**Product:** a six-axis arc-welding robot arm on a floor-standing pedestal, with its welding gear fitted.

**Who needs it**
- Builders of curtained welding cells, who sell to makers of trailers and farm machines.
- They install it themselves and want parts their fitters can replace.

**Performance**
- Payload 6 kg, its centre 150 mm ahead of the tool flange.
- Reach 2 m, from the first axis to the tool flange.
- With the wire upright, weld on a table 0.8 m high, 2.4 m in front of the pedestal's centre.
- Turn through at least 300°, to serve tables on three sides.
- At least 150°/s on the three main axes and 300°/s on the wrist.
- Return to a taught point within 0.2 mm.

**Fits into**
- Concrete floor; the foot within 1.1 m square.
- No single lift over 400 kg.
- Tool flange to ISO 9409-1-40-4-M6.
- Separate control cabinet: 400 V three-phase, for motors rated at 4.95 kW in all. Its cables end in rectangular plugs, sizes 16B and 6B.
- Welding supply 500 A at 60% duty, through 120 mm² cable, with argon-based gas.
- 1.2 mm wire, from a conduit under a cell beam 2,390 mm above the floor.

**Environment and safety**
- Spatter, grinding dust, two shifts.
- Brakes and mechanical stops suited to ISO 10218-1.

**Business**
- 200 sets a year.
- Price aim: 45,000 dollars a set, without cabinet and welding supply.
- The maker is a machine builder with a small foundry. It has no money for steel dies, and sets at most twelve chills and twelve risers in a mould.

# The design

**Getting over the table**

The 2.4 m at table height settles the layout. I take a lower arm of 800 mm and a forearm of 950 mm, offset 180 mm at the elbow. From shoulder to wrist centre that gives 800 + √(950² + 180²) = 1,767 mm. With the shoulder 210 mm out from the swing axis, the wrist reaches 1,977 mm and the flange 2,077 mm.

On an upright column of the same length, the shoulder stands only 210 mm ahead of centre. With the wire upright, the arm then welds about 2,240 mm out, which is too short. A longer arm would load the main drives more. Instead I lean the pedestal's head 30° toward the work. The shoulder comes to 654 mm ahead of centre and 1,447 mm above the floor. The torch turns the wire 45° from the flange's axis, so the hand slopes outward and adds 320 mm. At a table of 0.8 m the wire reaches 654 + 1,736 + 320 = 2,710 mm.

The lean has a price: the swing drive must now hold weight.

**What the drives hold**

I assume 35 kg for the lower arm, 30 for the elbow with its motors, 14 for the feeder, 14 for the forearm, 4 for the wrist and 6 for the tool. Everything beyond the elbow has a moment of about 30 kg m about that joint in the worst pose, with the feeder's height counted, so the elbow holds 30 × 9.81 = 294 N m. The shoulder holds (35 × 0.4 + 68 × 0.8 + 30) × 9.81, about 965 N m before hoses. With the arm out sideways, the swing holds (98 + 103 × 0.21 + 105 × 0.1) × 9.81 × sin 30°, about 640 N m, where 105 kg is the turret.

The motors give:
- Swing: 6 N m × 158 × 0.8 = 760 N m.
- Shoulder: 9.5 × 145 × 0.8 = 1,100 N m.
- Elbow: 2.4 × 164 × 0.85 = 334 N m.

They allow 165, 165 and 175°/s within their top speeds. These three joints use bought cycloidal reducers with their own main bearings. The swing's bearings carry about 1,600 N m of tilt at rest, against 3,920 allowed.

I could put the elbow's motor at the shoulder and drive through a parallel link. Motor and reducer weigh 9.2 kg, so this saves only 72 N m there. It adds a bar and pivots, and limits the elbow's travel. I keep the motor on its joint.

**A slim wrist**

A 100 W wrist motor is 109 mm long behind its flange. Two of them at the hand would stick out beside the seam. I put all three wrist motors behind the elbow, and run three shafts inside each other through the forearm. Mitre gears and belts take bend and twist along the fork to strain wave reducers.

The roll gives 37 N m and needs about 16. The bend gives 20 and needs about 16, the tightest of the three. The twist gives 12 and needs about 6 with the load 100 mm off its axis. Speeds are 350, 340 and 520°/s.

The 8 mm inner shaft turns at up to 4,330 rpm. Over its 644 mm between end bearings it would whirl at about 2,350 rpm. A needle bearing inside the next shaft cuts the longest span to 438 mm, which raises this to about 5,100 rpm even if the ends are taken as free to tilt.

**Iron near the base, aluminium beyond the elbow**

The price aim and the ban on dies point to sand castings from simple patterns. Base, turret and lower arm are iron: cheap, stiff, and close enough to the swing axis for their weight to matter less. The lower arm is a hollow box about 140 by 82 mm with 7 mm walls. The shoulder's peak of 3,000 N m stresses it to about 30 MPa, so stiffness sets its size. Elbow housing, fork, side covers and motor cover are cast A356. The forearm's round casings are turned from 6061, which needs no pattern.

The turret's thick reducer ring lies under the turntable's skirt, where no riser can stand on it. A rib 90 mm wide joins the ring to a riser on the skirt. It passes 5 mm above the swing's stop pin.

The pedestal is a box of 8 mm S235, laser-cut, bent and welded between a 1,000 mm floor plate and a 24.5 mm top plate. The top is milled after welding. Four M20 screws and two pins locate the arm, so pedestal and arm travel as separate lifts.

**Keeping the welding cable out of the middle**

Six motor and encoder leads rise through a pipe of 48 mm bore in the hollow swing reducer. A loop in the base takes their twist. The 38 mm welding hose can't join them there, so it runs round the base in a circular energy chain with a bend radius of 110 mm. This is only 28 mm high inside, so the hose's lines must lie there side by side, unsheathed. The tray beneath runs right round, cut back at the front, and a shelf carries the upper run where it grows long.

From the chain, the hose arches over the turret and follows the lower arm to a mast behind the feeder. The feeder sits on the elbow. That costs the shoulder about 145 N m, but the wire is pushed only through a short torch hose. Phenolic plates keep feeder and torch off the arm electrically. The wire's conduit hangs from a spring balancer under the cell's beam.

**When something hits**

All six motors have brakes. The swing and elbow stop on soft C45 pins that are meant to bend before their castings break. The shoulder's dog meets polyurethane pads on a radius of 185 mm. At peak torque that is 3,000 / 0.185 = 16.2 kN, or 81 MPa of shear in its 16 mm dowel. A blow at full speed is harder, and must be worked out for all three stops and their castings before release. Between flange and torch sits a bought collision sensor.

**Putting it together**

The swing gear goes into the turret from below, then the base, then the cable pipe. This unit is bolted to the pedestal. Shoulder, lower arm, elbow and sleeve follow. The wrist's shafts are pressed together at the bench, where their ends can be backed up. The wrist motors then go on from behind, each with its pinion, before feeder and torch.

For service, the motor cover comes off with three screws after its cable frame is opened and the welding hose behind it is held aside. Pins through reamed holes set the zeros of the first five axes, and a gauge sets the sixth. The swing's stop pin draws out through a window in the turntable.

**Check against the brief**

- Payload 6 kg: met for holding on the swing and wrist axes, on assumed masses. Shoulder and elbow aren't sure: hoses are left out, and at an efficiency of 0.8 the elbow gives 315 N m for 294. Both sums need weighed parts. Moving loads are to be tested.
- Reach 2 m: met, 2,077 mm to the flange.
- Welding 2.4 m out: met, 2,710 mm at full stretch straight ahead.
- Turning 300°: met by the swing axis, 340°. Whether the wire's conduit follows over all of it is to be tested.
- Speeds: met by gearing, 165°/s at the slowest main axis and 340°/s at the slowest wrist axis.
- Return within 0.2 mm: to be tested.
- Floor space: met, the foot is 1.0 m square. The pull of its eight M20 anchors on the concrete isn't worked out. Chain and turret overhang it in front.
- Single lift: pedestal about 340 kg, arm with welding gear about 290 kg. Both are to be weighed.
- Tool flange, plugs and wire: met, with four M6 on 40 mm, sockets 16B and 6B, and rolls that close to 1.08 mm on the 1.2 mm wire.
- Beam: the conduit's coupling and balancer hang under it, but the raised arm can reach it, so the cell must limit how high the arm goes, if the buyer agrees.
- Supply: met for power, the six motors' ratings add up to 4.95 kW. Their voltage must still be matched to the 400 V cabinet.
- 500 A at 60%: the bought torch head carries that rating, and the sockets are rated at 500 A. Heating of the whole torch is to be tested.
- Spatter, dust and two shifts: seals and covers are fitted; life is to be tested. The feeder's sheet metal alone would leave slots of up to 7 mm at the hood's ends and open corners below it, and grinding dust would get to the feed rolls and the circuit board. An arch of silicone sponge, glued inside each end of the box, fills both. The feed motor's heat under the closed hood is to be tested.
- ISO 10218-1: brakes and main-axis stops are there; conformity is to be tested.
- Foundry limits: no casting needs a steel die. The number of chills and risers is to be tested in casting trials.
- 200 sets a year: the foundry's capacity isn't shown.
- Fitters' repairs: motors and reducers are screwed on, but the wrist's shafts need a press.
- Price: not costed. Sand castings, turned tubes, bent plate and bought reducers serve it.

Some weak spots stay open. Bent backward past the straight arm, the elbow pushes the dress hose and would squeeze it near the limit, so the cell must bar that range, if the buyer agrees. The elbow's stop pin sees an estimated 323 MPa at peak torque. Soft C45 of this thickness is only sure to hold about 305 MPa, so the pin may take a slight bend and must become thicker or of stronger steel. The wrist has only software limits; the risk assessment must settle whether it needs stops.

design.py (build123d, millimetres) builds the pieces and their assembly, and ends with product, the parts list, where each made piece names the folder of its shop programs. Part 1 of 7:

FILE: design.py
"""Six-axis arc-welding robot, 6 kg, 2 m reach, on a pedestal with a leaning head."""

import functools
import math
from bisect import bisect
from collections import namedtuple
from itertools import accumulate

from build123d import *


# ---------------------------------------------------------------- patterns and machined features
# A feature lies on the face that looks along "way" at "level"; its spots are on the other two axes, in the order x, y, z.
Flat = namedtuple("Flat", "way level spots size stock open", defaults=[0])  # milled face: a diameter or (length, width, corner); open: hole in its middle
Seat = namedtuple("Seat", "way level spots d depth cored", defaults=[0])  # H7 bore with a lead-in; cored: the hole that is there before
Drill = namedtuple("Drill", "way level spots d depth sink", defaults=[None])  # through hole; sink: counterbore (diameter, depth)
Tap = namedtuple("Tap", "way level spots d depth through", defaults=[False])
Ream = namedtuple("Ream", "way level spots d depth through", defaults=[False])

CENTRE = [(0, 0)]
PITCH = {3: 0.5, 4: 0.7, 5: 0.8, 6: 1, 8: 1.25, 10: 1.5, 12: 1.75, 20: 2.5, 25: 1.5}
FINE_PITCH = 1  # the threads of the torch's tip holder
CLEAR = {3: 3.4, 4: 4.5, 5: 5.5, 6: 6.6, 8: 9, 10: 11, 12: 13.5, 20: 22, 25: 25.5}
HEAD_D = {3: 5.5, 4: 7, 5: 8.5, 6: 10, 8: 13, 10: 16, 12: 18, 20: 30}
LEAD = 0.5  # lead-in chamfer
DRAFT = 1.5
POINT = 140  # drill point
REAM_STOCK, REAM_RUN_OUT = 0.2, 1.5
TIGHT = 0.02  # press fit
SNUG = 0.012  # interference of a bearing's seat
SLIDE = 0.01  # clearance of a bearing's sliding ring
SLIP = 0.03  # pilot's clearance, off the spigot


def sin(a):
    return math.sin(math.radians(a))


def cos(a):
    return math.cos(math.radians(a))


def tan(a):
    return math.tan(math.radians(a))


def polar(r, angle, at=(0, 0)):
    return at[0] + r * cos(angle), at[1] + r * sin(angle)


def circle_of(d, count, start=0, at=(0, 0)):
    return [polar(d / 2, start + k * 360 / count, at) for k in range(count)]


def corners(a, b, at=(0, 0)):
    return [(at[0] + i * a / 2, at[1] + j * b / 2) for i, j in ((1, 1), (-1, 1), (-1, -1), (1, -1))]


# ---------------------------------------------------------------- axes
TILT = 30  # lean of the swing axis
SHOULDER = (210, 580)  # out from the swing axis, up from the pedestal
ARM_LENGTH, ELBOW_RISE, FOREARM_LENGTH = 800, 180, 950
HAND_LENGTH = 100
POSE = {"swing": 18, "shoulder": 58, "elbow": -90, "roll": -57, "bend": -74, "twist": 110}
LIMITS = {"swing": (-170, 170), "shoulder": (-65, 190), "elbow": (-175, 115), "roll": (-180, 180), "bend": (-140, 140), "twist": (-360, 360)}  # past -175 the forearm would meet the shoulder
# Each axis is mastered at these angles, by a pin through a pair of reamed holes
MASTER = {"swing": 0, "shoulder": 90, "elbow": -90, "roll": 0, "bend": 0}
ZERO_PIN, SMALL_ZERO_PIN = 8, 5

# ---------------------------------------------------------------- bought drives; the motors come with a shaft seal
Servo = namedtuple("Servo", "side flange pilot spigot pcd screw shaft reach key stator brake encoder grams name")
SWING_SERVO = Servo(110, 12, 95, 5, 130, 8, 22, 44, 6, 135, 45, 40, 8600, "AC servo motor 1.8 kW 6 N m 4500 rpm, frame 110, with 24 V brake 8 N m and absolute encoder")
SHOULDER_SERVO = Servo(130, 12, 110, 6, 145, 8, 24, 55, 8, 130, 48, 40, 10500, "AC servo motor 2 kW 9.5 N m 4500 rpm, frame 130, with 24 V brake 16 N m and absolute encoder")
ELBOW_SERVO = Servo(80, 8, 70, 3, 90, 6, 19, 40, 6, 82, 36, 26, 2900, "AC servo motor 750 W 2.4 N m 5000 rpm, frame 80, with 24 V brake 3.2 N m and absolute encoder")
ROLL_SERVO = Servo(60, 6, 50, 3, 70, 5, 14, 30, 5, 56, 32, 22, 1400, "AC servo motor 200 W 0.64 N m 6000 rpm, frame 60, with 24 V brake 1.3 N m and absolute encoder")
WRIST_SERVO = Servo(40, 5, 30, 2.5, 46, 4, 8, 25, 3, 58, 30, 21, 700, "AC servo motor 100 W 0.32 N m 6000 rpm, frame 40, with 24 V brake 0.35 N m and absolute encoder")
# Reducers stand on the input side of their flange; the output looks up.
Reducer = namedtuple("Reducer", "d flange pcd screw count spigot rear body front out top out_pcd out_screw out_count bore ratio grams name")
SWING_GEAR = Reducer(250, 20, 230, 10, 14, 202, 12, 199, 53, 176, 60, 135, 12, 9, 72, 36.75, 19500, "hollow cycloidal reducer RV-120C 36.75:1, 1176 N m, with main bearings for 3920 N m and seal")
SHOULDER_GEAR = Reducer(238, 20, 214, 10, 16, 186, 32, 186, 35, 148, 43, 110, 12, 12, 44, 145, 13900, "cycloidal reducer RV-125N 145:1, 1225 N m, with main bearings and seal")
ELBOW_GEAR = Reducer(159, 15, 144, 6, 16, 118, 30, 126, 27, 104, 35, 78, 10, 9, 34, 164, 6300, "cycloidal reducer RV-42N 164:1, 412 N m, with main bearings and seal")
ROLL_GEAR = Reducer(110, 8, 100, 4, 12, 86, 28, 88, 12, 76, 16, 60, 5, 8, 46, 50, 1600, "hollow strain wave reducer size 25 50:1 with crossed roller bearing and input bearings, greased for life")  # its input slides on the shaft's key
BEND_GEAR = Reducer(82, 8, 74, 4, 6, 54, 3, 62, 35, 44, 38, 28, 5, 6, 0, 80, 680, "strain wave reducer size 17 80:1 with crossed roller bearing and input shaft, greased for life")
TWIST_GEAR = BEND_GEAR._replace(out_pcd=17, out_screw=4, ratio=50, name="strain wave reducer size 17 50:1 with crossed roller bearing and input shaft, greased for life")
BEARINGS = {"MR148": (8, 14, 4, 2), "698": (8, 19, 6, 7), "6804": (20, 32, 7, 18), "6807": (35, 47, 7, 30), "6814": (70, 90, 10, 140), "6818": (90, 115, 13, 280)}  # bore, outside, width, grams
# Each ball bearing has clearance C3, one pressed ring (SEAT or JOURNAL), and one that slides (FREE_SEAT, H7, or FREE_JOURNAL, g6), so that no press goes through its balls.
SEAT = {size: b[1] - SNUG for size, b in BEARINGS.items()}
JOURNAL = {size: b[0] + SNUG / 2 for size, b in BEARINGS.items()}
FREE_SEAT = {size: b[1] + SLIDE for size, b in BEARINGS.items()}
FREE_JOURNAL = {size: b[0] - SLIDE for size, b in BEARINGS.items()}
FLOAT = 0.5  # room behind a ring that floats, or a seal
PIPE_SEAL, ROLL_SEAL, FLANGE_SEAL, TUBE_SEAL, SIDE_SEAL, SHAFT_SEAL = (56, 72, 8), (95, 115, 7), (50, 62, 7), (22, 28, 4), (8, 16, 5), (20, 26, 4)
OUTER_NEEDLE, INNER_NEEDLE = (20, 26, 10), (8, 12, 12)
KEY, SMALL_KEY, KEY_LENGTH = 4, 2, 8
PIN_D = 2.5
DRAW_GRIP = 12  # of the screw that draws an input gear onto its motor
BOND = 0.03  # play for retaining compound
FITTING, FITTING_THREAD = 25, 10  # the feeder's sockets
DOWEL, DOWEL_L, DOWEL_HOLE = 6, 12, 6.5  # clocks a part on its pilot
SLOT_ALONG, SLOT_ACROSS = (DOWEL + 2, DOWEL, DOWEL / 2), (DOWEL, DOWEL + 2, DOWEL / 2)  # for a dowel that only clocks: the slot points to the pilot or the first dowel
STOP_DOWEL, STOP_DOWEL_L, STOP_DOWEL_HOLE = 16, 40, 20.5  # takes the blow on a shoulder stop
STOP_SLEEVE_L = 30  # polyurethane on a stop pin
STRETCH = 0.975  # the bore of a soft sleeve, as a share of what it grips
# A split frame grips leads that have their plugs on; the plugs pass the hole under it. Leads: diameter, and place in the frame.
ENTRY, ENTRY_T, ENTRY_HOLE, ENTRY_SPAN, ENTRY_COLLAR = (72, 44, 6), 12, 36, 58, 7  # its collar lines the hole
WIDE_ENTRY, WIDE_ENTRY_HOLE, WIDE_ENTRY_SPAN = (88, 60, 6), 52, 72  # a power plug of 31 passes beside the other three leads
TRUNK_LEADS = [(16, (-6, 0)), (10, (8, 0))]  # power and signals of the four upper motors
TURRET_LEADS = [(13, (-7.5, -3)), (6, (-4, 10)), (13, (7.5, -3)), (6, (4, 10))]  # power and encoder of swing and of shoulder


def case_screws(gear, at=(0, 0)):
    return circle_of(gear.pcd, gear.count, 0, at)


def output_screws(gear, at=(0, 0)):
    """Symmetric about the x axis, so that the pattern holds from either side."""
    return circle_of(gear.out_pcd, gear.out_count, 180 / gear.out_count, at)


def servo_screws(servo, at=(0, 0)):
    return circle_of(servo.pcd, 4, 45, at)


def entry_screws(at=(0, 0), span=ENTRY_SPAN):
    return circle_of(span, 2, 0, at)


# ---------------------------------------------------------------- pedestal
PEDESTAL, KNEE, HEAD, PEDESTAL_WALL, WALL_INSET, WALL_BEND = 480, 670, 300, 8, 8, 16
FLOOR_SIDE, FLOOR_T, FLOOR_CORNER, ANCHOR_SPAN = 1000, 20, 40, 900
ANCHORS = corners(ANCHOR_SPAN, ANCHOR_SPAN) + corners(ANCHOR_SPAN, ANCHOR_SPAN / 3)
GUSSET, GUSSET_LAND = (240, 176), 12
TOP_SIDE, TOP_T, TOP_HOLE = 500, 24.5, 160
STATION_AT, STATION_SPAN = (-40, 660), (170, 280)
STATION_SCREWS = corners(*STATION_SPAN, STATION_AT)
CHEEK_CUTS = [Tap("+Z", PEDESTAL_WALL, STATION_SCREWS, 8, PEDESTAL_WALL, True)]
FOOT_BOLTS, FOOT_DOWELS, FOOT_DOWEL = corners(390, 390), [(194, 60), (-194, 90)], 12
TRAY_SCREWS = corners(200, 472) + corners(472, 220)
TOP_CUTS = [Tap("+Z", 0, FOOT_BOLTS, 20, TOP_T, True), Tap("+Z", 0, TRAY_SCREWS, 8, TOP_T, True), Ream("+Z", 0, FOOT_DOWELS, FOOT_DOWEL, TOP_T, True)]

# Over the whole swing the chain's bend travels from -50 to 120 degrees, and its moving end to 300. The tray runs right round under it, cut back at the front, where drum and rim stand open.
TRAY_R, TRAY_T, TRAY_OPENING = 452, 5, 444
TRAY_CORNER, TRAY_FRONT = 42, (400, 40)  # the angle at which the cut begins, and where it turns square to the front
HOSE_SLOT, HOSE_SLOT_AT = (170, 60, 30), (-50, -394)  # the supply hose comes up here, between the lower run's two ends
DRUM_R, DRUM_T, DRUM_H, DRUM_ARC = 330, 4, 250, (54, 306)
DOORWAY_H, DOORWAY_ARC = 140, (243, 297)  # in the drum, for the controller's plugs
RIM_R, RIM_T, RIM_H, RIM_ARC = 446, 3, 18, (46, 330)
POST = (40, 8)
CHAIN_IN, CHAIN_OUT, CHAIN_H, CHAIN_CHEEK, CHAIN_BEND = 340, 425, 42, 6, 110
CHAIN_STEP, CHAIN_TURN, CHAIN_UPPER, CHAIN_LOWER = 13, 44, 8, 13  # a link's angle, where it doubles back, links in each run
CHAIN_MID, CHAIN_LOW = (CHAIN_IN + CHAIN_OUT) / 2, TRAY_T + CHAIN_H / 2
CHAIN_HIGH = CHAIN_LOW + 2 * CHAIN_BEND
CHAIN_MOVING, CHAIN_FIXED, CHAIN_BRACKET = CHAIN_TURN + CHAIN_UPPER * CHAIN_STEP, CHAIN_TURN + CHAIN_LOWER * CHAIN_STEP, 18
CHAIN_FOOT, CHAIN_HEAD_T, CHAIN_BOLT, CHAIN_HOLE = 40, 6, (18, 3, 8, 6), 7  # bolt: head and shank; the hole is in the middle of each side link
CHAIN_FOOT_SCREWS = [polar(CHAIN_MID + r, CHAIN_FIXED + 14) for r in (-24, 24)]
SHELF_R, SHELF_TOP, SHELF_ARC = 428, CHAIN_HIGH - CHAIN_H / 2 - 2, (150, 285)  # carries the upper run where it grows long, and ends short of the bend's farthest place

# ---------------------------------------------------------------- base
FOOT_SIDE, FOOT_T, FOOT_CORNER, STOCK = 436, 24, 23, 3
BASE_TOP, BASE_RIM, BASE_SHOULDER, BASE_CEILING = 135, 139, 120, 110
BASE_OUTSIDE = [(0, 0), (172, 0), (172, FOOT_T), (164, FOOT_T + 10), (156, BASE_SHOULDER - 10), (146, BASE_SHOULDER), (106, BASE_SHOULDER + 2), (100, BASE_RIM + STOCK), (0, BASE_RIM + STOCK)]
BASE_INSIDE = [(0, -STOCK), (153, -STOCK), (144, BASE_CEILING - 12), (134, BASE_CEILING - 2), (0, BASE_CEILING - 2)]
PORT_FACE, PORT_W, PORT_H, PORT_WALL, PORT_MID = -214, 280, 122, 12, 70
PORT_PLATE, PORT_WINDOW, PORT_T = (264, 88), (236, 62, 10), 5
PORT_SCREWS = corners(252, 76, (0, PORT_MID))
StopPin = namedtuple("StopPin", "d length shank socket sleeve")  # a thicker shank stands in the casting's bore, so that only the pin bends if it is hit at full speed
SWING_STOP, SWING_STOP_R, STOP_SCREW_AT = StopPin(30, 186, 40, 90, 36), 185, (0, 90)
SWING_STOP_CUTS = [Tap("+Z", SWING_STOP.length, CENTRE, 8, 16)]  # for a screw that draws the pin out
STOP_BOSS, STOP_BOSS_AT, SWING_ZERO = (112, 96, 46), (-180, 0), (-146, 0)
STOP_CORE = 30, 128  # the boss is cored from below: diameter and height
DRAIN_FACE, DRAIN_LEVEL, DRAIN_AT = 110, 128, (37, 0)  # the swing reducer's grease goes in and out here, at its lowest point
EARTH_ANGLE, LUG_T, LUG_L, TOOTHED_T = 280, 1, 16, 0.6
EARTH_AT = polar(56, EARTH_ANGLE)  # on the bare, machined ceiling
BASE_HOLES = circle_of(244, 8, 22.5)  # they hold the casting on the mill, and are plugged
PIPE_D, PIPE_BORE, PIPE_FLANGE, PIPE_TOP = 56, 48, (86, 6), 284
PIPE_FOOT, GUIDE_BORE, GUIDE_RIM, GUIDE_L = BASE_CEILING - PIPE_FLANGE[1], 45, (54, 3), 16  # a plastic guide lines each mouth of the pipe
GUIDE_PROFILE = [(GUIDE_BORE / 2, -GUIDE_L, LEAD), (PIPE_BORE / 2 + 2 * TIGHT, -GUIDE_L, LEAD), (PIPE_BORE / 2 + 2 * TIGHT, 0), (GUIDE_RIM[0] / 2, 0), (GUIDE_RIM[0] / 2, GUIDE_RIM[1], LEAD), (GUIDE_BORE / 2, GUIDE_RIM[1], 2)]
PIPE_SCREWS = circle_of(73, 4, 45)
BASE_TOOLING = [Tap("+Z", PORT_H + 1, BASE_HOLES, 8, 17, True)]
BASE_CUTS = [
    Flat("-Z", 0, CENTRE, (STOP_BOSS[0] - 2 * STOP_BOSS_AT[0] + 10, FOOT_SIDE + 10, 12), STOCK, 270),
    Flat("-Z", BASE_CEILING, CENTRE, 160, STOCK),
    Tap("-Z", BASE_CEILING, [*PIPE_SCREWS, EARTH_AT], 5, 12),
    Ream("-Z", 0, FOOT_DOWELS, FOOT_DOWEL, 17),
    Drill("-Z", 0, FOOT_BOLTS, CLEAR[20], FOOT_T + 2),
    Flat("+Z", BASE_RIM, [STOP_BOSS_AT], (STOP_BOSS[0] + 6, STOP_BOSS[1] + 6, 11), STOCK),
    Flat("+Z", BASE_RIM, CENTRE, 214, STOCK),
    Flat("+Z", FOOT_T, FOOT_BOLTS, 40, STOCK),
    Seat("+Z", BASE_RIM, CENTRE, SWING_GEAR.out, BASE_RIM - BASE_TOP),
    Seat("+Z", BASE_TOP, CENTRE, PIPE_D, BASE_TOP - BASE_CEILING + 1),
    Drill("+Z", BASE_TOP, output_screws(SWING_GEAR), CLEAR[12], BASE_TOP - BASE_CEILING),
    Seat("+Z", BASE_RIM, [(-SWING_STOP_R, 0)], SWING_STOP.shank, SWING_STOP.socket),
    Ream("+Z", BASE_RIM, [SWING_ZERO], ZERO_PIN, 12),
    Flat("+Z", DRAIN_LEVEL - 4, [DRAIN_AT], 10, BASE_TOP - DRAIN_LEVEL + 4),
    Flat("-Y", PORT_FACE, [(0, PORT_MID + 2)], (PORT_W + 14, 110, 12), 5),
    Flat("-Y", PORT_FACE + PORT_WALL + 6, [(0, PORT_MID)], PORT_WINDOW, PORT_WALL + 6),
    Tap("-Y", PORT_FACE, PORT_SCREWS, 5, 11),
]
BASE_DRILLING = [Tap("+X", DRAIN_FACE, [(0, DRAIN_LEVEL)], 8, 12), Drill("+X", DRAIN_FACE, [(0, DRAIN_LEVEL)], 6, DRAIN_FACE - DRAIN_AT[0] - 3),
                 Tap("-X", STOP_BOSS_AT[0] - STOP_BOSS[0] / 2 + 2, [STOP_SCREW_AT], 8, 31, True)]
Socket = namedtuple("Socket", "at hole span flange contacts")  # heavy-duty rectangular housings, sizes 16B and 6B
POWER_SOCKET, SIGNAL_SOCKET = Socket((-64, 0), (86, 35), (103, 32), (113, 43), (10, 4)), Socket((20, 0), (35, 52), (32, 70), (43, 80), (4, 6))
SOCKETS, SOCKET_BACK = (POWER_SOCKET, SIGNAL_SOCKET), 22
CELL_AT, CELL_SPAN, CELL_LEAD, CELL_HOLE = (84, 0), 60, (74, 21), 8
BATTERY_BOARD, BATTERY_BOARD_AT, BATTERY_BOARD_SPAN = (56, 40), (84, -6), (48, 32)
BOARD_T, BOARD_HOLE, SPACER_H = 1.6, 3.2, 10
CELL_PLUG, BACK_UP_PLUG = (2, -2), (-18, 0)
# A clamp on four pillars grips the leads behind the sockets. From there they run, greased, round the base's room and up the pipe: this loop takes the swing's twist.
BaseLead = namedtuple("BaseLead", "d clamp pipe")  # its place in the clamp, which is that on the socket too, and in the pipe
TRUNK_FEET = [BaseLead(16, (-64, -8), (0, 14)), BaseLead(10, (16, -2), (0, -6))]
TURRET_FEET = [BaseLead(13, (-88, -8), (-14, 5)), BaseLead(6, (10, 12), (-8, -16)), BaseLead(13, (-42, -8), (14, 5)), BaseLead(6, (26, 12), (8, -16))]
EARTH_FOOT = BaseLead(4, (-28, 10), None)
HARNESS_CLAMP, HARNESS_CLAMP_AT, CLAMP_PILLARS, CLAMP_PILLAR_H = (150, 58, 6), (-35, 0), corners(64, 48, POWER_SOCKET.at), 60
LOOP_TURN = (54, -44)  # the centre about which the leads turn from the pipe's foot into the loop
SOCKET_SCREWS = [at for s in SOCKETS for at in corners(*s.span, s.at)]
CELL_SCREWS = [(CELL_AT[0] + s * CELL_SPAN / 2, CELL_AT[1]) for s in (-1, 1)]
BATTERY_BOARD_SCREWS = corners(*BATTERY_BOARD_SPAN, BATTERY_BOARD_AT)
PORT_PLATE_CUTS = [Tap("+Z", PORT_T, SOCKET_SCREWS + CELL_SCREWS, 4, PORT_T, True), Tap("+Z", PORT_T, BATTERY_BOARD_SCREWS, 3, PORT_T, True), Tap("+Z", PORT_T, CLAMP_PILLARS, 5, PORT_T, True)]
PIPE_PROFILE = [(PIPE_BORE / 2, 0, LEAD), (PIPE_FLANGE[0] / 2, 0, LEAD), (PIPE_FLANGE[0] / 2, PIPE_FLANGE[1], LEAD), ((PIPE_D - SLIP) / 2, PIPE_FLANGE[1]),
                ((PIPE_D - SLIP) / 2, PIPE_TOP - PIPE_FOOT, 1), (PIPE_BORE / 2, PIPE_TOP - PIPE_FOOT, LEAD)]
PIPE_CUTS = [Drill("-Z", 0, PIPE_SCREWS, CLEAR[5], PIPE_FLANGE[1])]

# ---------------------------------------------------------------- swing gears
SWING_MODULE, SWING_WHEEL_TEETH, SWING_PINION_TEETH, SWING_FACE = 1.75, 112, 26, 18
SWING_SEAT = BASE_TOP + SWING_GEAR.top
WHEEL_LEVEL, WHEEL_PILOT, WHEEL_BORE, WHEEL_SCREWS = 228, 70, 62, circle_of(92, 6)
GEAR_CEILING = 254
SWING_MOTOR_ANGLE = 100
SWING_MOTOR_AT = polar(SWING_MODULE * (SWING_WHEEL_TEETH + SWING_PINION_TEETH) / 2, -SWING_MOTOR_ANGLE)
WHEEL_TIP, WHEEL_NECK = SWING_MODULE * (SWING_WHEEL_TEETH + 2) / 2, GEAR_CEILING - WHEEL_LEVEL
WHEEL_PROFILE = [(WHEEL_BORE / 2, 4), (WHEEL_PILOT / 2, 4), (WHEEL_PILOT / 2, 0, LEAD), (WHEEL_TIP, 0), (WHEEL_TIP, SWING_FACE), (38, SWING_FACE), (38, WHEEL_NECK),
                 (JOURNAL["6814"] / 2, WHEEL_NECK), (JOURNAL["6814"] / 2, WHEEL_NECK + 10, LEAD), (WHEEL_BORE / 2, WHEEL_NECK + 10, LEAD)]
WHEEL_CUTS = [Drill("+Z", SWING_FACE, WHEEL_SCREWS, CLEAR[6], SWING_FACE)]
# Teeth from "start" over "face"; hub: its diameter elsewhere; screw: the set screw in it; land: the end that bears on a bearing's inner ring.
Spur = namedtuple("Spur", "module teeth bore key hub start face length screw land", defaults=[0, 0])
SWING_PINION = Spur(SWING_MODULE, SWING_PINION_TEETH, SWING_SERVO.shaft, SWING_SERVO.key, 36, 16, SWING_FACE + 2, SWING_FACE + 18, 6)
BACKLASH = 0.08  # in modules

# ---------------------------------------------------------------- turret: x forward, y along the swing axis, z away from the motors
TABLE_R, TABLE_TOP, TABLE_SEAT, TABLE_SKIRT, TABLE_WALL, TABLE_PRINT = 255, 279, 272, 226, 10, 130
HUB_R, HUB_NEAR, HUB_FAR, HUB_WELL, MOTOR_FLOOR = 145, -70, 62, 190, -18
NECK_HALF, NECK_WALL = 50, 8
NECK = [(y, rear, front, -NECK_HALF, NECK_HALF, 6, 0) for y, rear, front in
        ((266, -108, 200), (305, -94, 208), (360, -68, 238), (440, -38, 284), (510, -12, 322), (590, 40, 335), (655, 104, 300))]
RING_R, GEAR_ROOM_R, PINION_ROOM_R = 133, 104, 34
STOP_LUG, STOP_LUG_AT, STOP_LUG_LEVEL = (90, 22, 6), (168, 0), 207  # a rib that meets the stop pin 1 degree past the limit
FEED_RIB_W, FEED_RIB_LEVEL = 90, 240  # under the turntable, above the stop pin's way: a riser on the skirt feeds the reducer's ring through it
STOP_WINDOW, STOP_WINDOW_AT = 70, polar(SWING_STOP_R, 164)  # at a swing of -16 degrees the stop pin is drawn out through it
NECK_WINDOW_AT, NECK_WINDOW, NECK_COVER, NECK_COVER_T = (90, 371), (84, 56), (120, 92), 6
NECK_COVER_SCREWS = corners(104, 76, NECK_WINDOW_AT)
NECK_ENTRY, NECK_ENTRY_LEVEL = (112, 383), -56
DOG_R, DOG_SIZE, STOP_SCREW_SPAN = 185, (66, 80, 30), 44
STOP_BLOCK, STOP_PAD, OVERRUN = (66, 40, 36), (66, 35, 30), 2  # the dog meets a pad 2 degrees past each limit
STOP_ANGLES = LIMITS["shoulder"][0] - OVERRUN, LIMITS["shoulder"][1] + OVERRUN
STOP_BLOCKS = [polar(DOG_SIZE[1] / 2 + STOP_PAD[1] + STOP_BLOCK[1] / 2, a + side, polar(DOG_R, a, SHOULDER)) for a, side in zip(STOP_ANGLES, (-90, 90))]
STOP_BLOCK_SCREWS = [s for at, a in zip(STOP_BLOCKS, STOP_ANGLES) for s in circle_of(STOP_SCREW_SPAN, 2, a, at)]
STOP_BLOCK_CUTS = [Drill("+Z", STOP_BLOCK[2], circle_of(STOP_SCREW_SPAN, 2), CLEAR[10], STOP_BLOCK[2], (18, 11)), Ream("-Z", 0, CENTRE, STOP_DOWEL, STOP_DOWEL_HOLE)]
SHOULDER_ZERO = (132, 12)  # radius, and angle from the lower arm
# The robot is lifted with the shoulder at 70 and the elbow at -170 degrees, by a 2 t shackle in the hub's top lug, under which it hangs upright.
# A second leg to the eye bolt leans it for the pedestal, and then carries a quarter of the weight.
EYE_LEVEL, EYE_SEAT, SHACKLE_HOLE = 478, -40, 18
HUB_LUGS, HUB_LUG_T = [(170, 86, 50), (158, 130, 44), (156, 52, 32)], 20  # on the hub's rim, one to lift by and two for cable guides: radius, angle and width
LIFTING_HOLE, *HUB_LUG_HOLES = [polar(r, a, SHOULDER) for r, a, _ in HUB_LUGS]
DRIVER_Z, DRIVER_W, DRIVER_T, DRIVER_X, DRIVER_RIB = -186, 76, 6, (-372, 180), (30, 40)  # far edge, width, sheet, ends, rib's end and height
DRIVER_SCREWS = [(x, -222) for x in (-70, 0, 70)]
CHAIN_HEAD_SCREWS = [polar(CHAIN_MID + r, POSE["swing"] - CHAIN_MOVING - 13) for r in (-20, 20)]
GUARD_Z, GUARD_T, GUARD_FOOT = -258, 8, 56
GUARD_OUTLINE = [(125, TABLE_SEAT), (175, TABLE_SEAT), (175, 452), (292, 452), (292, 640), (266, 640), (266, 498), (84, 498), (84, 452), (125, 452)]
GUARD_SCREWS = [(x, GUARD_Z + 38) for x in (138, 162)]
GUARD_HOLES = [(150, 330), (150, 400), (118, 475), (185, 475)]
TABLE_HOLES = [polar(226, a) for a in (-25, 25, 150, 205)]
NECK_HOLES = [(182, 352), (-14, 400)]  # plugged after milling
SHOULDER_PLUGS, SWING_PLUGS = [(SHOULDER[0], SHOULDER[1] + s * 78) for s in (-1, 1)], [(s * 30, 84) for s in (-1, 1)]  # to fill and to vent
TURRET_TOOLING = [Tap("+Y", TABLE_TOP, TABLE_HOLES, 8, 26, True), Tap("-Z", -NECK_HALF, NECK_HOLES, 8, 16, True)]
TURRET_CUTS = [
    Flat("-Y", SWING_SEAT, CENTRE, 2 * RING_R + 16, STOCK, 180),
    Seat("-Y", SWING_SEAT, CENTRE, SWING_GEAR.spigot, 23, SWING_GEAR.spigot - 2 * STOCK),  # runs out into the gear room, so that the wheel passes
    Flat("-Y", GEAR_CEILING, CENTRE, 108, STOCK, 50),
    Seat("-Y", GEAR_CEILING, CENTRE, FREE_SEAT["6814"], 10 + FLOAT, 58),
    Flat("-Y", GEAR_CEILING + 11.5, CENTRE, 84, 1.5, 58),  # frees the bearing's inner ring
    Seat("-Y", GEAR_CEILING + 11.5, CENTRE, PIPE_SEAL[1], PIPE_SEAL[2] + 0.5, 58),
    Flat("-Y", TABLE_TOP + 5, CENTRE, 64, 10, 58),
    Flat("-Y", TABLE_TOP + 2, [STOP_WINDOW_AT], STOP_WINDOW, 23),
    Tap("-Y", SWING_SEAT, case_screws(SWING_GEAR), 10, 19),
    Ream("-Y", GEAR_CEILING + 4, [SWING_ZERO], ZERO_PIN, TABLE_TOP - GEAR_CEILING - 3, True),
    Flat("+Y", TABLE_SEAT, [SWING_MOTOR_AT], (SWING_SERVO.side + 6, SWING_SERVO.side + 1, 11), 8),
    Flat("+Y", TABLE_SEAT, [(0, DRIVER_Z - 39)], (380, 82, 11), 5),
    Seat("+Y", TABLE_SEAT, [SWING_MOTOR_AT], SWING_SERVO.pilot, 7),
    Flat("+Y", GEAR_CEILING - 4, [SWING_MOTOR_AT], 62, TABLE_SEAT - GEAR_CEILING - 3),
    Tap("+Y", TABLE_SEAT, servo_screws(SWING_SERVO, SWING_MOTOR_AT) + DRIVER_SCREWS, 8, 21, True),
    Flat("+Z", HUB_FAR, [NECK_WINDOW_AT], (NECK_COVER[0] + 14, NECK_COVER[1] + 14, 11), STOCK),
    Flat("+Z", HUB_FAR, STOP_BLOCKS, 92, STOCK),
    Flat("+Z", HUB_FAR, [SHOULDER], 2 * HUB_R + 12, STOCK, 170),
    Seat("+Z", HUB_FAR, [SHOULDER], SHOULDER_GEAR.spigot, SHOULDER_GEAR.rear + 3, SHOULDER_GEAR.spigot - 12),
    Tap("+Z", HUB_FAR, case_screws(SHOULDER_GEAR, SHOULDER), 10, 19),
    Tap("+Z", HUB_FAR, STOP_BLOCK_SCREWS, 10, 22),
    Ream("+Z", HUB_FAR, STOP_BLOCKS, STOP_DOWEL, STOP_DOWEL_HOLE),
    Ream("+Z", HUB_FAR, [polar(SHOULDER_ZERO[0], SHOULDER_ZERO[1] + MASTER["shoulder"], SHOULDER)], ZERO_PIN, 7),
    Tap("+Z", HUB_FAR, NECK_COVER_SCREWS, 5, 12),
    Flat("-Z", MOTOR_FLOOR, [SHOULDER], HUB_WELL - 6, STOCK, 96),
    Flat("-Z", NECK_ENTRY_LEVEL, [NECK_ENTRY], (WIDE_ENTRY[0] + 14, WIDE_ENTRY[1] + 14, 11), STOCK),
    Flat("-Z", NECK_ENTRY_LEVEL + 18, [NECK_ENTRY], WIDE_ENTRY_HOLE, 18),
    Seat("-Z", MOTOR_FLOOR, [SHOULDER], SHOULDER_SERVO.pilot, 22, 98),
    Tap("-Z", MOTOR_FLOOR, servo_screws(SHOULDER_SERVO, SHOULDER), 8, 22, True),
    Tap("-Z", MOTOR_FLOOR, SHOULDER_PLUGS, 10, 22, True),
    Tap("-Z", NECK_ENTRY_LEVEL, entry_screws(NECK_ENTRY, WIDE_ENTRY_SPAN), 5, 16, True),
]
TURRET_DRILLING = [Tap("-X", EYE_SEAT, [(EYE_LEVEL, 0)], 12, 34, True), Tap("+Y", TABLE_TOP, SWING_PLUGS, 10, 28, True), Tap("+Z", HUB_LUG_T, HUB_LUG_HOLES, 10, HUB_LUG_T, True),
                   Drill("+Z", HUB_LUG_T, [LIFTING_HOLE], SHACKLE_HOLE, HUB_LUG_T)]
NECK_COVER_CUTS = [Tap("+Z", NECK_COVER_T, entry_screws(), 5, NECK_COVER_T, True)]
DRIVER_CUTS = [Tap("+Y", DRIVER_T, GUARD_SCREWS, 6, DRIVER_T, True)]

# ---------------------------------------------------------------- lower arm: x from shoulder to elbow, z as on the turret
ARM_NEAR, ARM_MID, ARM_FAR, ARM_HALF, ARM_WALL = 100, 145, 190, 41, 7
ARM = [(x, -w, w, ARM_MID - ARM_HALF, ARM_MID + ARM_HALF, 6, ARM_MID) for x, w in
       ((-135, 135), (15, 134), (90, 116), (165, 90), (250, 73), (330, 70), (630, 70), (710, 84), (785, 107), (908, 108))]
ARM_ENDS = dict(start=(135, "z"), end=(108, "z"))
ARM_AXES = [(0, 0), (ARM_LENGTH, 0)]
ARM_BOSSES, ARM_SEAT, ARM_WEB, ARM_MOUTH = (224, 176), 105, 125, 140
PLATE_X, PLATE_W, PLATE_T = (236, 690), 128, 3
PLATE_SCREWS = [(x, y) for x in (262, 568) for y in (-52, 52)]
PLATE_WINDOWS, PLATE_WINDOW = [(628, y) for y in (-34, 34)], (46, 42, 12)
PLATE_SLOTS, PLATE_SLOT = [(306, 0), (520, 0)], (44, 24)
PLATE_TIES, PLATE_TIE_D = [(338, 20), (482, 20)], 12
PLATE_SPOTS, PLATE_SPOT_D, PLATE_EYE_AT, PLATE_EYE = [(592, 0), (626, 0)], 5, (530, -43), (18, 8, 4)
ARM_WINDOWS = [((414, 0), (262, 60)), ((630, 0), (64, 100))]
CLAMP_SPOTS = [(320, 0), (505, 0)]
DOG_SCREWS = circle_of(STOP_SCREW_SPAN, 2, 90, (DOG_R, 0))
ELBOW_ZERO = (96, 160)  # radius, and angle from the lower arm
ARM_ZEROS = [polar(*SHOULDER_ZERO), polar(*ELBOW_ZERO, ARM_AXES[1])]
CAP_D, CAP_T, CAP_DOME, CAP_H, CAP_PCD, CAP_ROOF = 176, 6, 124, 26, 159, 10
ARM_TOOLING = [Tap("+Z", ARM_FAR, CLAMP_SPOTS, 8, 22, True)]
ARM_CUTS = [
    Flat("-Z", ARM_NEAR, ARM_AXES[:1], ARM_BOSSES[0] + 10, STOCK + 1),
    Flat("-Z", ARM_NEAR, ARM_AXES[1:], ARM_BOSSES[1] + 10, STOCK),
    Flat("-Z", ARM_NEAR, [(ARM_LENGTH / 2 + 10, 0)], (680, PLATE_W + 16, 11), STOCK),
    Seat("-Z", ARM_NEAR, ARM_AXES[:1], SHOULDER_GEAR.out, ARM_SEAT - ARM_NEAR),
    Seat("-Z", ARM_NEAR, ARM_AXES[1:], ELBOW_GEAR.out, ARM_SEAT - ARM_NEAR),
    Drill("-Z", ARM_SEAT, output_screws(SHOULDER_GEAR), CLEAR[12], 24),
    Drill("-Z", ARM_SEAT, output_screws(ELBOW_GEAR, ARM_AXES[1]), CLEAR[10], 24),
    Tap("-Z", ARM_NEAR, PLATE_SCREWS, 8, 15),
    Tap("-Z", ARM_NEAR, DOG_SCREWS, 10, 19),
    Ream("-Z", ARM_NEAR, [(DOG_R, 0)], STOP_DOWEL, STOP_DOWEL_HOLE),
    Ream("-Z", ARM_NEAR, ARM_ZEROS, ZERO_PIN, 14, True),
    Drill("+Z", ARM_FAR, ARM_ZEROS, ZERO_PIN + 1, 14),
    Flat("+Z", ARM_FAR, ARM_AXES, CAP_D + 16, STOCK, 120),
    Seat("+Z", ARM_FAR, ARM_AXES, ARM_MOUTH, 24, ARM_MOUTH - 2 * STOCK),
    Flat("+Z", ARM_WEB, ARM_AXES[:1], 134, STOCK),
    Flat("+Z", ARM_WEB, ARM_AXES[1:], 102, STOCK),
    Tap("+Z", ARM_FAR, [s for at in ARM_AXES for s in circle_of(CAP_PCD, 6, 30, at)], 5, 12),
]
CAP_PROFILE = [(ENTRY_HOLE / 2, CAP_H - CAP_ROOF, 2), (CAP_DOME / 2 - 14, CAP_H - CAP_ROOF), (CAP_DOME / 2, 2), (CAP_DOME / 2, -3, LEAD), ((ARM_MOUTH - 0.1) / 2, -3, LEAD), ((ARM_MOUTH - 0.1) / 2, 0),
               (CAP_D / 2, 0, LEAD), (CAP_D / 2, CAP_T, 1), (CAP_DOME / 2 + 8, CAP_T), (CAP_DOME / 2 - 12, CAP_H), (ENTRY_HOLE / 2, CAP_H, LEAD)]
CAP_CUTS = [Drill("+Z", CAP_T, circle_of(CAP_PCD, 6, 30), CLEAR[5], CAP_T), Tap("+Z", CAP_H, entry_screws(), 5, CAP_ROOF, True)]
DOG_CUTS = [Drill("+Z", DOG_SIZE[2], [(0, y) for _, y in DOG_SCREWS], CLEAR[10], DOG_SIZE[2], (18, 11)), Flat("+Z", DOG_SIZE[2] - 3, [(12, 0)], 26, 3),
            Ream("-Z", 0, CENTRE, STOP_DOWEL, STOP_DOWEL_HOLE)]
DOG_CORNER = 5

# ---------------------------------------------------------------- elbow: x along the forearm, y toward its top, z as on the turret
ELBOW_R, ELBOW_HALF, ELBOW_NEAR, ELBOW_FAR, ELBOW_WELL = 107, 74, -71, 70, 180
ELBOW_REAR, ELBOW_NOSE, ELBOW_PAD = 10, 245, 270
HOUSING = [(x, low, high, -ELBOW_HALF, ELBOW_HALF, n, 0) for x, low, high, n in
           ((0, 60, 274, 8), (55, 34, 274, 7), (112, 30, 274, 5.5), (160, 72, 269, 4), (205, 102, 258, 2.6), (228, 106, 254, 2), (254, 106, 254, 2))]
HOUSING_ROOM = [(x, low, high, -w, w, n, 0) for x, low, high, w, n in
                ((66, 66, 250, 65, 5), (112, 48, 250, 65, 4.5), (160, 86, 252, 65, 3.5), (196, 116, 246, 62, 2.4), (220, 134, 226, 46, 2))]
GEAR_ROOM = [(x, 122, 250, -66, 66, 3.5, 0) for x in (-30, 10, 52)]
BULKHEAD, NOSE_BORE = 54, 80
RETAINER_D, RETAINER_BORE, RETAINER_T, RETAINER_SCREWS = 80, 44, 3, circle_of(70, 3, 30)  # holds the roll shaft's bearing
ELBOW_STOP, ELBOW_STOP_AT, ELBOW_STOP_BOSS = StopPin(25, 150, 30, 85, 31), (139, 80), 58  # it meets the lower arm's edges just past the limits
EAR_ANGLE = ELBOW_ZERO[1] - MASTER["elbow"]
ELBOW_EAR = polar(ELBOW_ZERO[0], EAR_ANGLE)
SPINE_AT = (ELBOW_RISE, 0)
MOTOR_PLATE, MOTOR_PLATE_T, MOTOR_PLATE_AT = (160, 2 * ELBOW_HALF, 28), 12, (192, 0)
MOTOR_PLATE_SCREWS, MOTOR_PLATE_DOWELS = corners(127, 118, MOTOR_PLATE_AT), [(260, 30), (260, -24)]
PLATE_DOWEL_L, PLATE_DOWEL_HOLE = 14, 7.5
MOTOR_FACE = ELBOW_REAR - MOTOR_PLATE_T
ROLL_TEETH_PAIR, BEND_TEETH_PAIR, TWIST_TEETH_PAIR, MOTOR_OFFSET = (34, 56), (27, 35), (25, 30), 21  # pinion and wheel, of module 1
ROLL_MOTOR_AT = (ELBOW_RISE + sum(ROLL_TEETH_PAIR) / 2, 0)
BEND_MOTOR_AT, TWIST_MOTOR_AT = ((ELBOW_RISE - math.sqrt((sum(teeth) / 2) ** 2 - MOTOR_OFFSET ** 2), s * MOTOR_OFFSET) for teeth, s in ((BEND_TEETH_PAIR, -1), (TWIST_TEETH_PAIR, 1)))
PILLARS, PILLAR_H = [(242, 48), (242, -48), (126, 0)], 118
# The junction block's leads are moulded in, and the trunk plugs into its rear face. All is plugged with the cover off; the cover then slides along the trunk, and its notch takes the leads that leave sideways
JUNCTION_AT, JUNCTION = (201, -47), (46, 40, 26)
JUNCTION_SCREWS = circle_of(JUNCTION[1] + 12, 2, 0, (JUNCTION_AT[0], JUNCTION_AT[1] - 6))
TRUNK_PLUGS, TRUNK_PLUG_L = [(22, (192, -45)), (16, (213, -45))], 24  # diameter and place
COVER_DEPTH, COVER_WALL, COVER_EDGE, COVER_BOSS = 128, 4, 12, 10
COVER_ENTRY, COVER_GROMMET, GROMMET_HOLE = (JUNCTION_AT[0], -39), (-56, 185), 32
COVER_PANEL, COVER_PANEL_RISE = (100, 76), 1.5  # on the near side, from the rim
NOTCH_AT, NOTCH, NOTCH_LEADS = (MOTOR_FACE - 12, 194), 22, [(10, (-4, -3)), (6, (-3, 6.5)), (6, (6, 2))]  # elbow motor's power and encoder, and the sensor's lead
SADDLE_SCREWS = corners(50, 56, (72, 0))
WELL_SCREWS = circle_of(198, 6)
HOUSING_HOLES = [(112, 216), (128, 132)]  # they hold the casting on the mill, and are plugged
LID_AT, LID, LID_T, LID_LEVEL, LID_WINDOW = (198, 176), (66, 56), 2, -73, 28
LID_SCREWS = corners(52, 42, LID_AT)
GEAR_PLUG = [(32, 144)]  # one to fill and one to vent
ELBOW_PLUGS, GREASE_PIPE_FLATS, GREASE_PIPE_HOLE = [(0, s * 51) for s in (-1, 1)], 11, 15  # pipes bring them out through the well cover
SLEEVE_SCREWS, SLEEVE_DOWEL = circle_of(100, 8, 22.5), [(0, 50)]
HOUSING_TOOLING = [Tap(way, s * ELBOW_HALF, HOUSING_HOLES, 8, 18, True) for way, s in (("+Z", 1), ("-Z", -1))]
HOUSING_CUTS = [
    Flat("+Z", ELBOW_FAR, CENTRE, 184, 8, 100),
    Seat("+Z", ELBOW_FAR, CENTRE, ELBOW_GEAR.spigot, ELBOW_GEAR.rear + 3, ELBOW_GEAR.spigot - 12),
    Tap("+Z", ELBOW_FAR, case_screws(ELBOW_GEAR), 6, 17),
    Flat("+Z", ELBOW_FAR, [ELBOW_EAR], 26, 4),
    Ream("+Z", ELBOW_FAR, [ELBOW_EAR], ZERO_PIN, 12),
    Flat("+Z", ELBOW_FAR, [ELBOW_STOP_AT], ELBOW_STOP_BOSS + 10, 4),
    Seat("+Z", ELBOW_FAR, [ELBOW_STOP_AT], ELBOW_STOP.shank, ELBOW_STOP.socket),
    Flat("-Z", ELBOW_NEAR, CENTRE, 2 * ELBOW_R + 2, 4, 160),
    Flat("-Z", MOTOR_FLOOR, CENTRE, 126, STOCK, 56),
    Seat("-Z", MOTOR_FLOOR, CENTRE, ELBOW_SERVO.pilot, 22, 58),
    Tap("-Z", MOTOR_FLOOR, servo_screws(ELBOW_SERVO), 6, 22, True),
    Tap("-Z", MOTOR_FLOOR, ELBOW_PLUGS, 8, 22, True),
    Tap("-Z", ELBOW_NEAR, WELL_SCREWS, 4, 10),
    Flat("-Z", LID_LEVEL, [LID_AT], (LID[0] + 14, LID[1] + 14, 11), 2),
    Flat("-Z", LID_LEVEL + 26, [LID_AT], LID_WINDOW, 26),
    Tap("-Z", LID_LEVEL, LID_SCREWS, 4, 8),
    *(f for way, level in (("-Z", 3 - ELBOW_HALF), ("+Z", ELBOW_HALF - 3)) for f in (Flat(way, level, GEAR_PLUG, 34, 3), Tap(way, level, GEAR_PLUG, 10, 20, True))),
    Flat("-X", ELBOW_REAR, [(MOTOR_PLATE_AT[0] + 4, 0)], (172, 172, 11), 5, 100),
    Flat("-X", BULKHEAD, [SPINE_AT], RETAINER_D + 4, STOCK, 36),
    Tap("-X", BULKHEAD, [(ELBOW_RISE + b, -a) for a, b in RETAINER_SCREWS], 4, 8),
    Seat("-X", BULKHEAD, [SPINE_AT], FREE_SEAT["6807"], 7, 36),
    Flat("-X", BULKHEAD + 14, [SPINE_AT], 43, 7, 36),
    Tap("-X", ELBOW_REAR, MOTOR_PLATE_SCREWS, 6, 16),
    Ream("-X", ELBOW_REAR, MOTOR_PLATE_DOWELS, DOWEL, PLATE_DOWEL_HOLE),
    Flat("+X", ELBOW_NOSE, [SPINE_AT], 164, 5, 66),
    Seat("+X", ELBOW_NOSE, [SPINE_AT], NOSE_BORE, 8, NOSE_BORE - 2 * STOCK),
    Tap("+X", ELBOW_NOSE, [(ELBOW_RISE + a, b) for a, b in SLEEVE_SCREWS], 8, 17),
    Ream("+X", ELBOW_NOSE, [(ELBOW_RISE + b, -a) for a, b in SLEEVE_DOWEL], DOWEL, DOWEL_HOLE),
    Flat("+Y", ELBOW_PAD, [(72, 0)], (84, 120, 11), 5),
    Tap("+Y", ELBOW_PAD, SADDLE_SCREWS, 6, 13),
]
MOTOR_PLATE_CUTS = [
    Seat("-X", MOTOR_FACE, [ROLL_MOTOR_AT], ROLL_SERVO.pilot, MOTOR_PLATE_T + 1),
    Seat("-X", MOTOR_FACE, [BEND_MOTOR_AT, TWIST_MOTOR_AT], WRIST_SERVO.pilot, MOTOR_PLATE_T + 1),
    Drill("-X", MOTOR_FACE, MOTOR_PLATE_SCREWS, CLEAR[6], MOTOR_PLATE_T, (11, 6.5)),
    Ream("+X", ELBOW_REAR, MOTOR_PLATE_DOWELS[:1], DOWEL, PLATE_DOWEL_HOLE),  # blind, so that no pin can walk out
    Flat("+X", ELBOW_REAR - PLATE_DOWEL_HOLE, MOTOR_PLATE_DOWELS[1:], SLOT_ACROSS, PLATE_DOWEL_HOLE),
    Tap("-X", MOTOR_FACE, servo_screws(ROLL_SERVO, ROLL_MOTOR_AT) + PILLARS, 5, MOTOR_PLATE_T, True),
    Tap("-X", MOTOR_FACE, servo_screws(WRIST_SERVO, BEND_MOTOR_AT) + servo_screws(WRIST_SERVO, TWIST_MOTOR_AT) + JUNCTION_SCREWS, 4, MOTOR_PLATE_T, True),
]
COVER_END = MOTOR_FACE - COVER_DEPTH

MOTOR_COVER_CUTS = [
    Flat("+X", MOTOR_FACE, [MOTOR_PLATE_AT], (MOTOR_PLATE[0] + 10, MOTOR_PLATE[1] + 10, 30), 2, 120),
    Flat("-X", COVER_END + 2, [COVER_ENTRY], (ENTRY[0] + 4, ENTRY[1] + 4, 8), 4),
    Flat("-X", COVER_END + COVER_BOSS + 1, [COVER_ENTRY], ENTRY_HOLE, COVER_BOSS - 1),
    Drill("-X", COVER_END, PILLARS, CLEAR[5], COVER_BOSS, (10, 2)),
    Tap("-X", COVER_END + 2, entry_screws(COVER_ENTRY), 5, COVER_BOSS - 2, True),
    Flat("-Z", 10 - ELBOW_HALF, [COVER_GROMMET], GROMMET_HOLE, 10 + COVER_PANEL_RISE),
    Flat("-Z", 10 - ELBOW_HALF, [(NOTCH_AT[0] + NOTCH / 2, NOTCH_AT[1])], (2 * NOTCH, NOTCH, NOTCH / 2), 10 + COVER_PANEL_RISE),
]
COUPLING_AT, COUPLING, COUPLING_FOOT = (-71, 96), (26, 44, 24), 1.5  # plugs the elbow motor in; its foot lies under a screw of the well cover
WELL_COVER, WELL_COVER_T, WELL_WINDOW = 210, 2, ELBOW_SERVO.side + 3
GREASE_PIPE_L = MOTOR_FLOOR - ELBOW_NEAR + WELL_COVER_T

# ---------------------------------------------------------------- wrist drives behind the elbow
# Three spur pairs run in one grease room, one behind the other; each pinion goes in on its motor, through the motor's pilot.
OUTER_D, OUTER_TUBE, OUTER_BORE, HOLLOW_D, HOLLOW_END, HOLLOW_BORE, INNER_D = 35, 38, 25, 20, 18, 11, 8
PINION_START, INNER_START, TWIST_WHEEL_AT, HOLLOW_START, BEND_WHEEL_AT, ROLL_WHEEL_AT = 3, 11, 14, 24, 27, 41
TWIST_WHEEL = Spur(1, TWIST_TEETH_PAIR[1], INNER_D, SMALL_KEY, 0, 0, 9, 9)
BEND_WHEEL = Spur(1, BEND_TEETH_PAIR[1], HOLLOW_END, KEY, 26, 0, 8, 11)
ROLL_WHEEL = Spur(1, ROLL_TEETH_PAIR[1], OUTER_D - TIGHT, KEY, 42, 0, 9, BULKHEAD - ROLL_WHEEL_AT, land=38)
ROLL_PINION, BEND_PINION, TWIST_PINION = (
    Spur(1, teeth[0], s.shaft, s.key, hub, at - PINION_START, wheel.face, at - PINION_START + wheel.face, screw) for teeth, s, hub, at, wheel, screw in (
        (ROLL_TEETH_PAIR, ROLL_SERVO, 24, ROLL_WHEEL_AT, ROLL_WHEEL, 4), (BEND_TEETH_PAIR, WRIST_SERVO, 16, BEND_WHEEL_AT, BEND_WHEEL, 3), (TWIST_TEETH_PAIR, WRIST_SERVO, 16, TWIST_WHEEL_AT, TWIST_WHEEL, 3)))
Clip = namedtuple("Clip", "groove outside width")
E_CLIP, CIRCLIP = Clip(6, 12, 0.7), Clip(17, 23, 1.2)  # DIN 6799 6 and DIN 471 18
SMALL_SHIM, LARGE_SHIM = (8.1, 9.6, 1), (20.1, 23, 3)  # chosen at assembly, to set the mitres' backlash and the inner shaft's end play

# ---------------------------------------------------------------- forearm; stations from the elbow axis
SLEEVE_D, SLEEVE_BORE, SLEEVE_END, SLEEVE_WEB = 142, 116, 400, 12
RING_D, RING_END, RING_PAD = 148, 448, 70
ROLL_SEAT, SUPPORT_AT = 412, 427
ROLL_FACE = ROLL_SEAT + ROLL_GEAR.top
RING_SCREWS, RING_SINK, RING_DOWEL = circle_of(129, 8, 22.5), 8, [(65, 0)]  # the dowel's hole takes the roll's zero pin at its other end
RING_PAD_SCREWS = [(x, 24) for x in (-12, 12)]
FLANGE_D, HUB_FLANGE, HUB_END, HUB_WEB = 146, 450, 460, 10
TUBE_D, TUBE_BORE, TUBE_FLANGE, TUBE_END, TUBE_WEB, TUBE_SPIGOT = 116, 94, 10, 620, 12, 60
TUBE_SCREWS, TUBE_DOWEL = circle_of(133, 8, 22.5), [(-65, 0)]
FORK_SCREWS, FORK_DOWEL = circle_of(77, 6), [(0, 38.5)]
SLEEVE_L, RING_L = SLEEVE_END - ELBOW_NOSE, RING_END - SLEEVE_END
SLEEVE_PROFILE = [(32, -5, LEAD), ((NOSE_BORE - SLIP) / 2, -5, LEAD), ((NOSE_BORE - SLIP) / 2, 0), (SLEEVE_D / 2, 0, 1), (SLEEVE_D / 2, SLEEVE_L, 1), (SLEEVE_BORE / 2, SLEEVE_L, LEAD),
                  (SLEEVE_BORE / 2, SLEEVE_WEB), (32, SLEEVE_WEB, LEAD)]
SLEEVE_CUTS = [Drill("-Z", 0, SLEEVE_SCREWS, CLEAR[8], SLEEVE_WEB), Tap("+Z", SLEEVE_L, RING_SCREWS, 6, 18),
               Ream("-Z", 0, SLEEVE_DOWEL, DOWEL, DOWEL_HOLE), Ream("+Z", SLEEVE_L, RING_DOWEL, DOWEL, DOWEL_HOLE),
               *(Flat(s + axis, int(s + "1") * (SLEEVE_D / 2 - 3), [(0, SLEEVE_L / 2)], (56, SLEEVE_L - 28, 11), 3) for axis in "XY" for s in "+-")]
RING_PROFILE = [(ROLL_GEAR.spigot / 2, -6, LEAD), ((SLEEVE_BORE - SLIP) / 2, -6, LEAD), ((SLEEVE_BORE - SLIP) / 2, 0), (RING_D / 2, 0, 1.5), (RING_D / 2, RING_L, 1.5), (SEAT["6818"] / 2, RING_L, LEAD),
                (SEAT["6818"] / 2, SUPPORT_AT - SLEEVE_END), (55.5, SUPPORT_AT - SLEEVE_END), (55.5, ROLL_SEAT - SLEEVE_END), (ROLL_GEAR.spigot / 2, ROLL_SEAT - SLEEVE_END, LEAD)]
RING_CUTS = [Drill("+Z", RING_L, RING_SCREWS, CLEAR[6], RING_L, (11, RING_SINK)), Tap("+Z", ROLL_SEAT - SLEEVE_END, case_screws(ROLL_GEAR), 4, 11.5),
             Ream("+Z", RING_L, RING_DOWEL, DOWEL, RING_L, True), Flat("+Y", RING_PAD, [(0, RING_L / 2)], (60, RING_L + 24, 11), 4), Tap("+Y", RING_PAD, RING_PAD_SCREWS, 5, 8)]
HUB_L, HUB_NECK = HUB_END - ROLL_FACE, HUB_FLANGE - ROLL_FACE
HUB_PROFILE = [(14, 0), (ROLL_GEAR.out / 2, 0), (ROLL_GEAR.out / 2, -2, LEAD), (FREE_JOURNAL["6818"] / 2, -2, LEAD), (FREE_JOURNAL["6818"] / 2, HUB_NECK), (FLANGE_D / 2, HUB_NECK, 1), (FLANGE_D / 2, HUB_L, LEAD), ((TUBE_BORE - SLIP) / 2, HUB_L),
               ((TUBE_BORE - SLIP) / 2, HUB_L + 4, LEAD), (38, HUB_L + 4, LEAD), (38, HUB_WEB), (FREE_SEAT["6804"] / 2, HUB_WEB, LEAD), (FREE_SEAT["6804"] / 2, HUB_WEB - 7 - FLOAT), (14, HUB_WEB - 7 - FLOAT)]
HUB_CUTS = [Drill("+Z", HUB_WEB, output_screws(ROLL_GEAR), CLEAR[5], HUB_WEB), Tap("+Z", HUB_L, TUBE_SCREWS, 6, HUB_END - HUB_FLANGE, True),
            Ream("+Z", HUB_L, TUBE_DOWEL, DOWEL, DOWEL_HOLE), Ream("+Z", HUB_L, RING_DOWEL, DOWEL, HUB_END - HUB_FLANGE, True)]
TRACK_AT = SUPPORT_AT + BEARINGS["6818"][2]  # a hardened ring that the roll seal runs on
TRACK_PROFILE = [((FREE_JOURNAL["6818"] - 4 * TIGHT) / 2, 0, 0.3), (ROLL_SEAL[0] / 2, 0, 0.8), (ROLL_SEAL[0] / 2, HUB_FLANGE - TRACK_AT, 0.3), ((FREE_JOURNAL["6818"] - 4 * TIGHT) / 2, HUB_FLANGE - TRACK_AT, LEAD)]

# ---------------------------------------------------------------- wrist: x from the wrist's centre, z along the bend axis
BELT_SPAN, PULLEY_TEETH, BELT_PITCH, BELT_W, BELT_T = 255, 28, 3, 6, 1.3
PULLEY_R = PULLEY_TEETH * BELT_PITCH / 2 / math.pi - 0.38
Mitre = namedtuple("Mitre", "module teeth toe hub back")  # toe: share of the cone that is left free; back: mounting distance
LARGE_MITRE, SMALL_MITRE = Mitre(1.5, 32, 0.75, 30, 34), Mitre(1, 24, 0.7, 16, 22)
MITRE_PIN = 3.5  # from the back
APEX = FOREARM_LENGTH - BELT_SPAN
TUBE_L, TUBE_NOSE = TUBE_END - HUB_END, APEX - LARGE_MITRE.back - LARGE_SHIM[2] - HUB_END
TUBE_NOSE_D, NOSE_PLATE_BORE, NOSE_PLATE_T, NOSE_PLATE_SCREWS = 54, 28, 2, circle_of(43, 3, 60)  # the plate holds the mitre shaft's bearing
TUBE_SEAL_AT, TUBE_FLAT = TUBE_NOSE - 12, 3
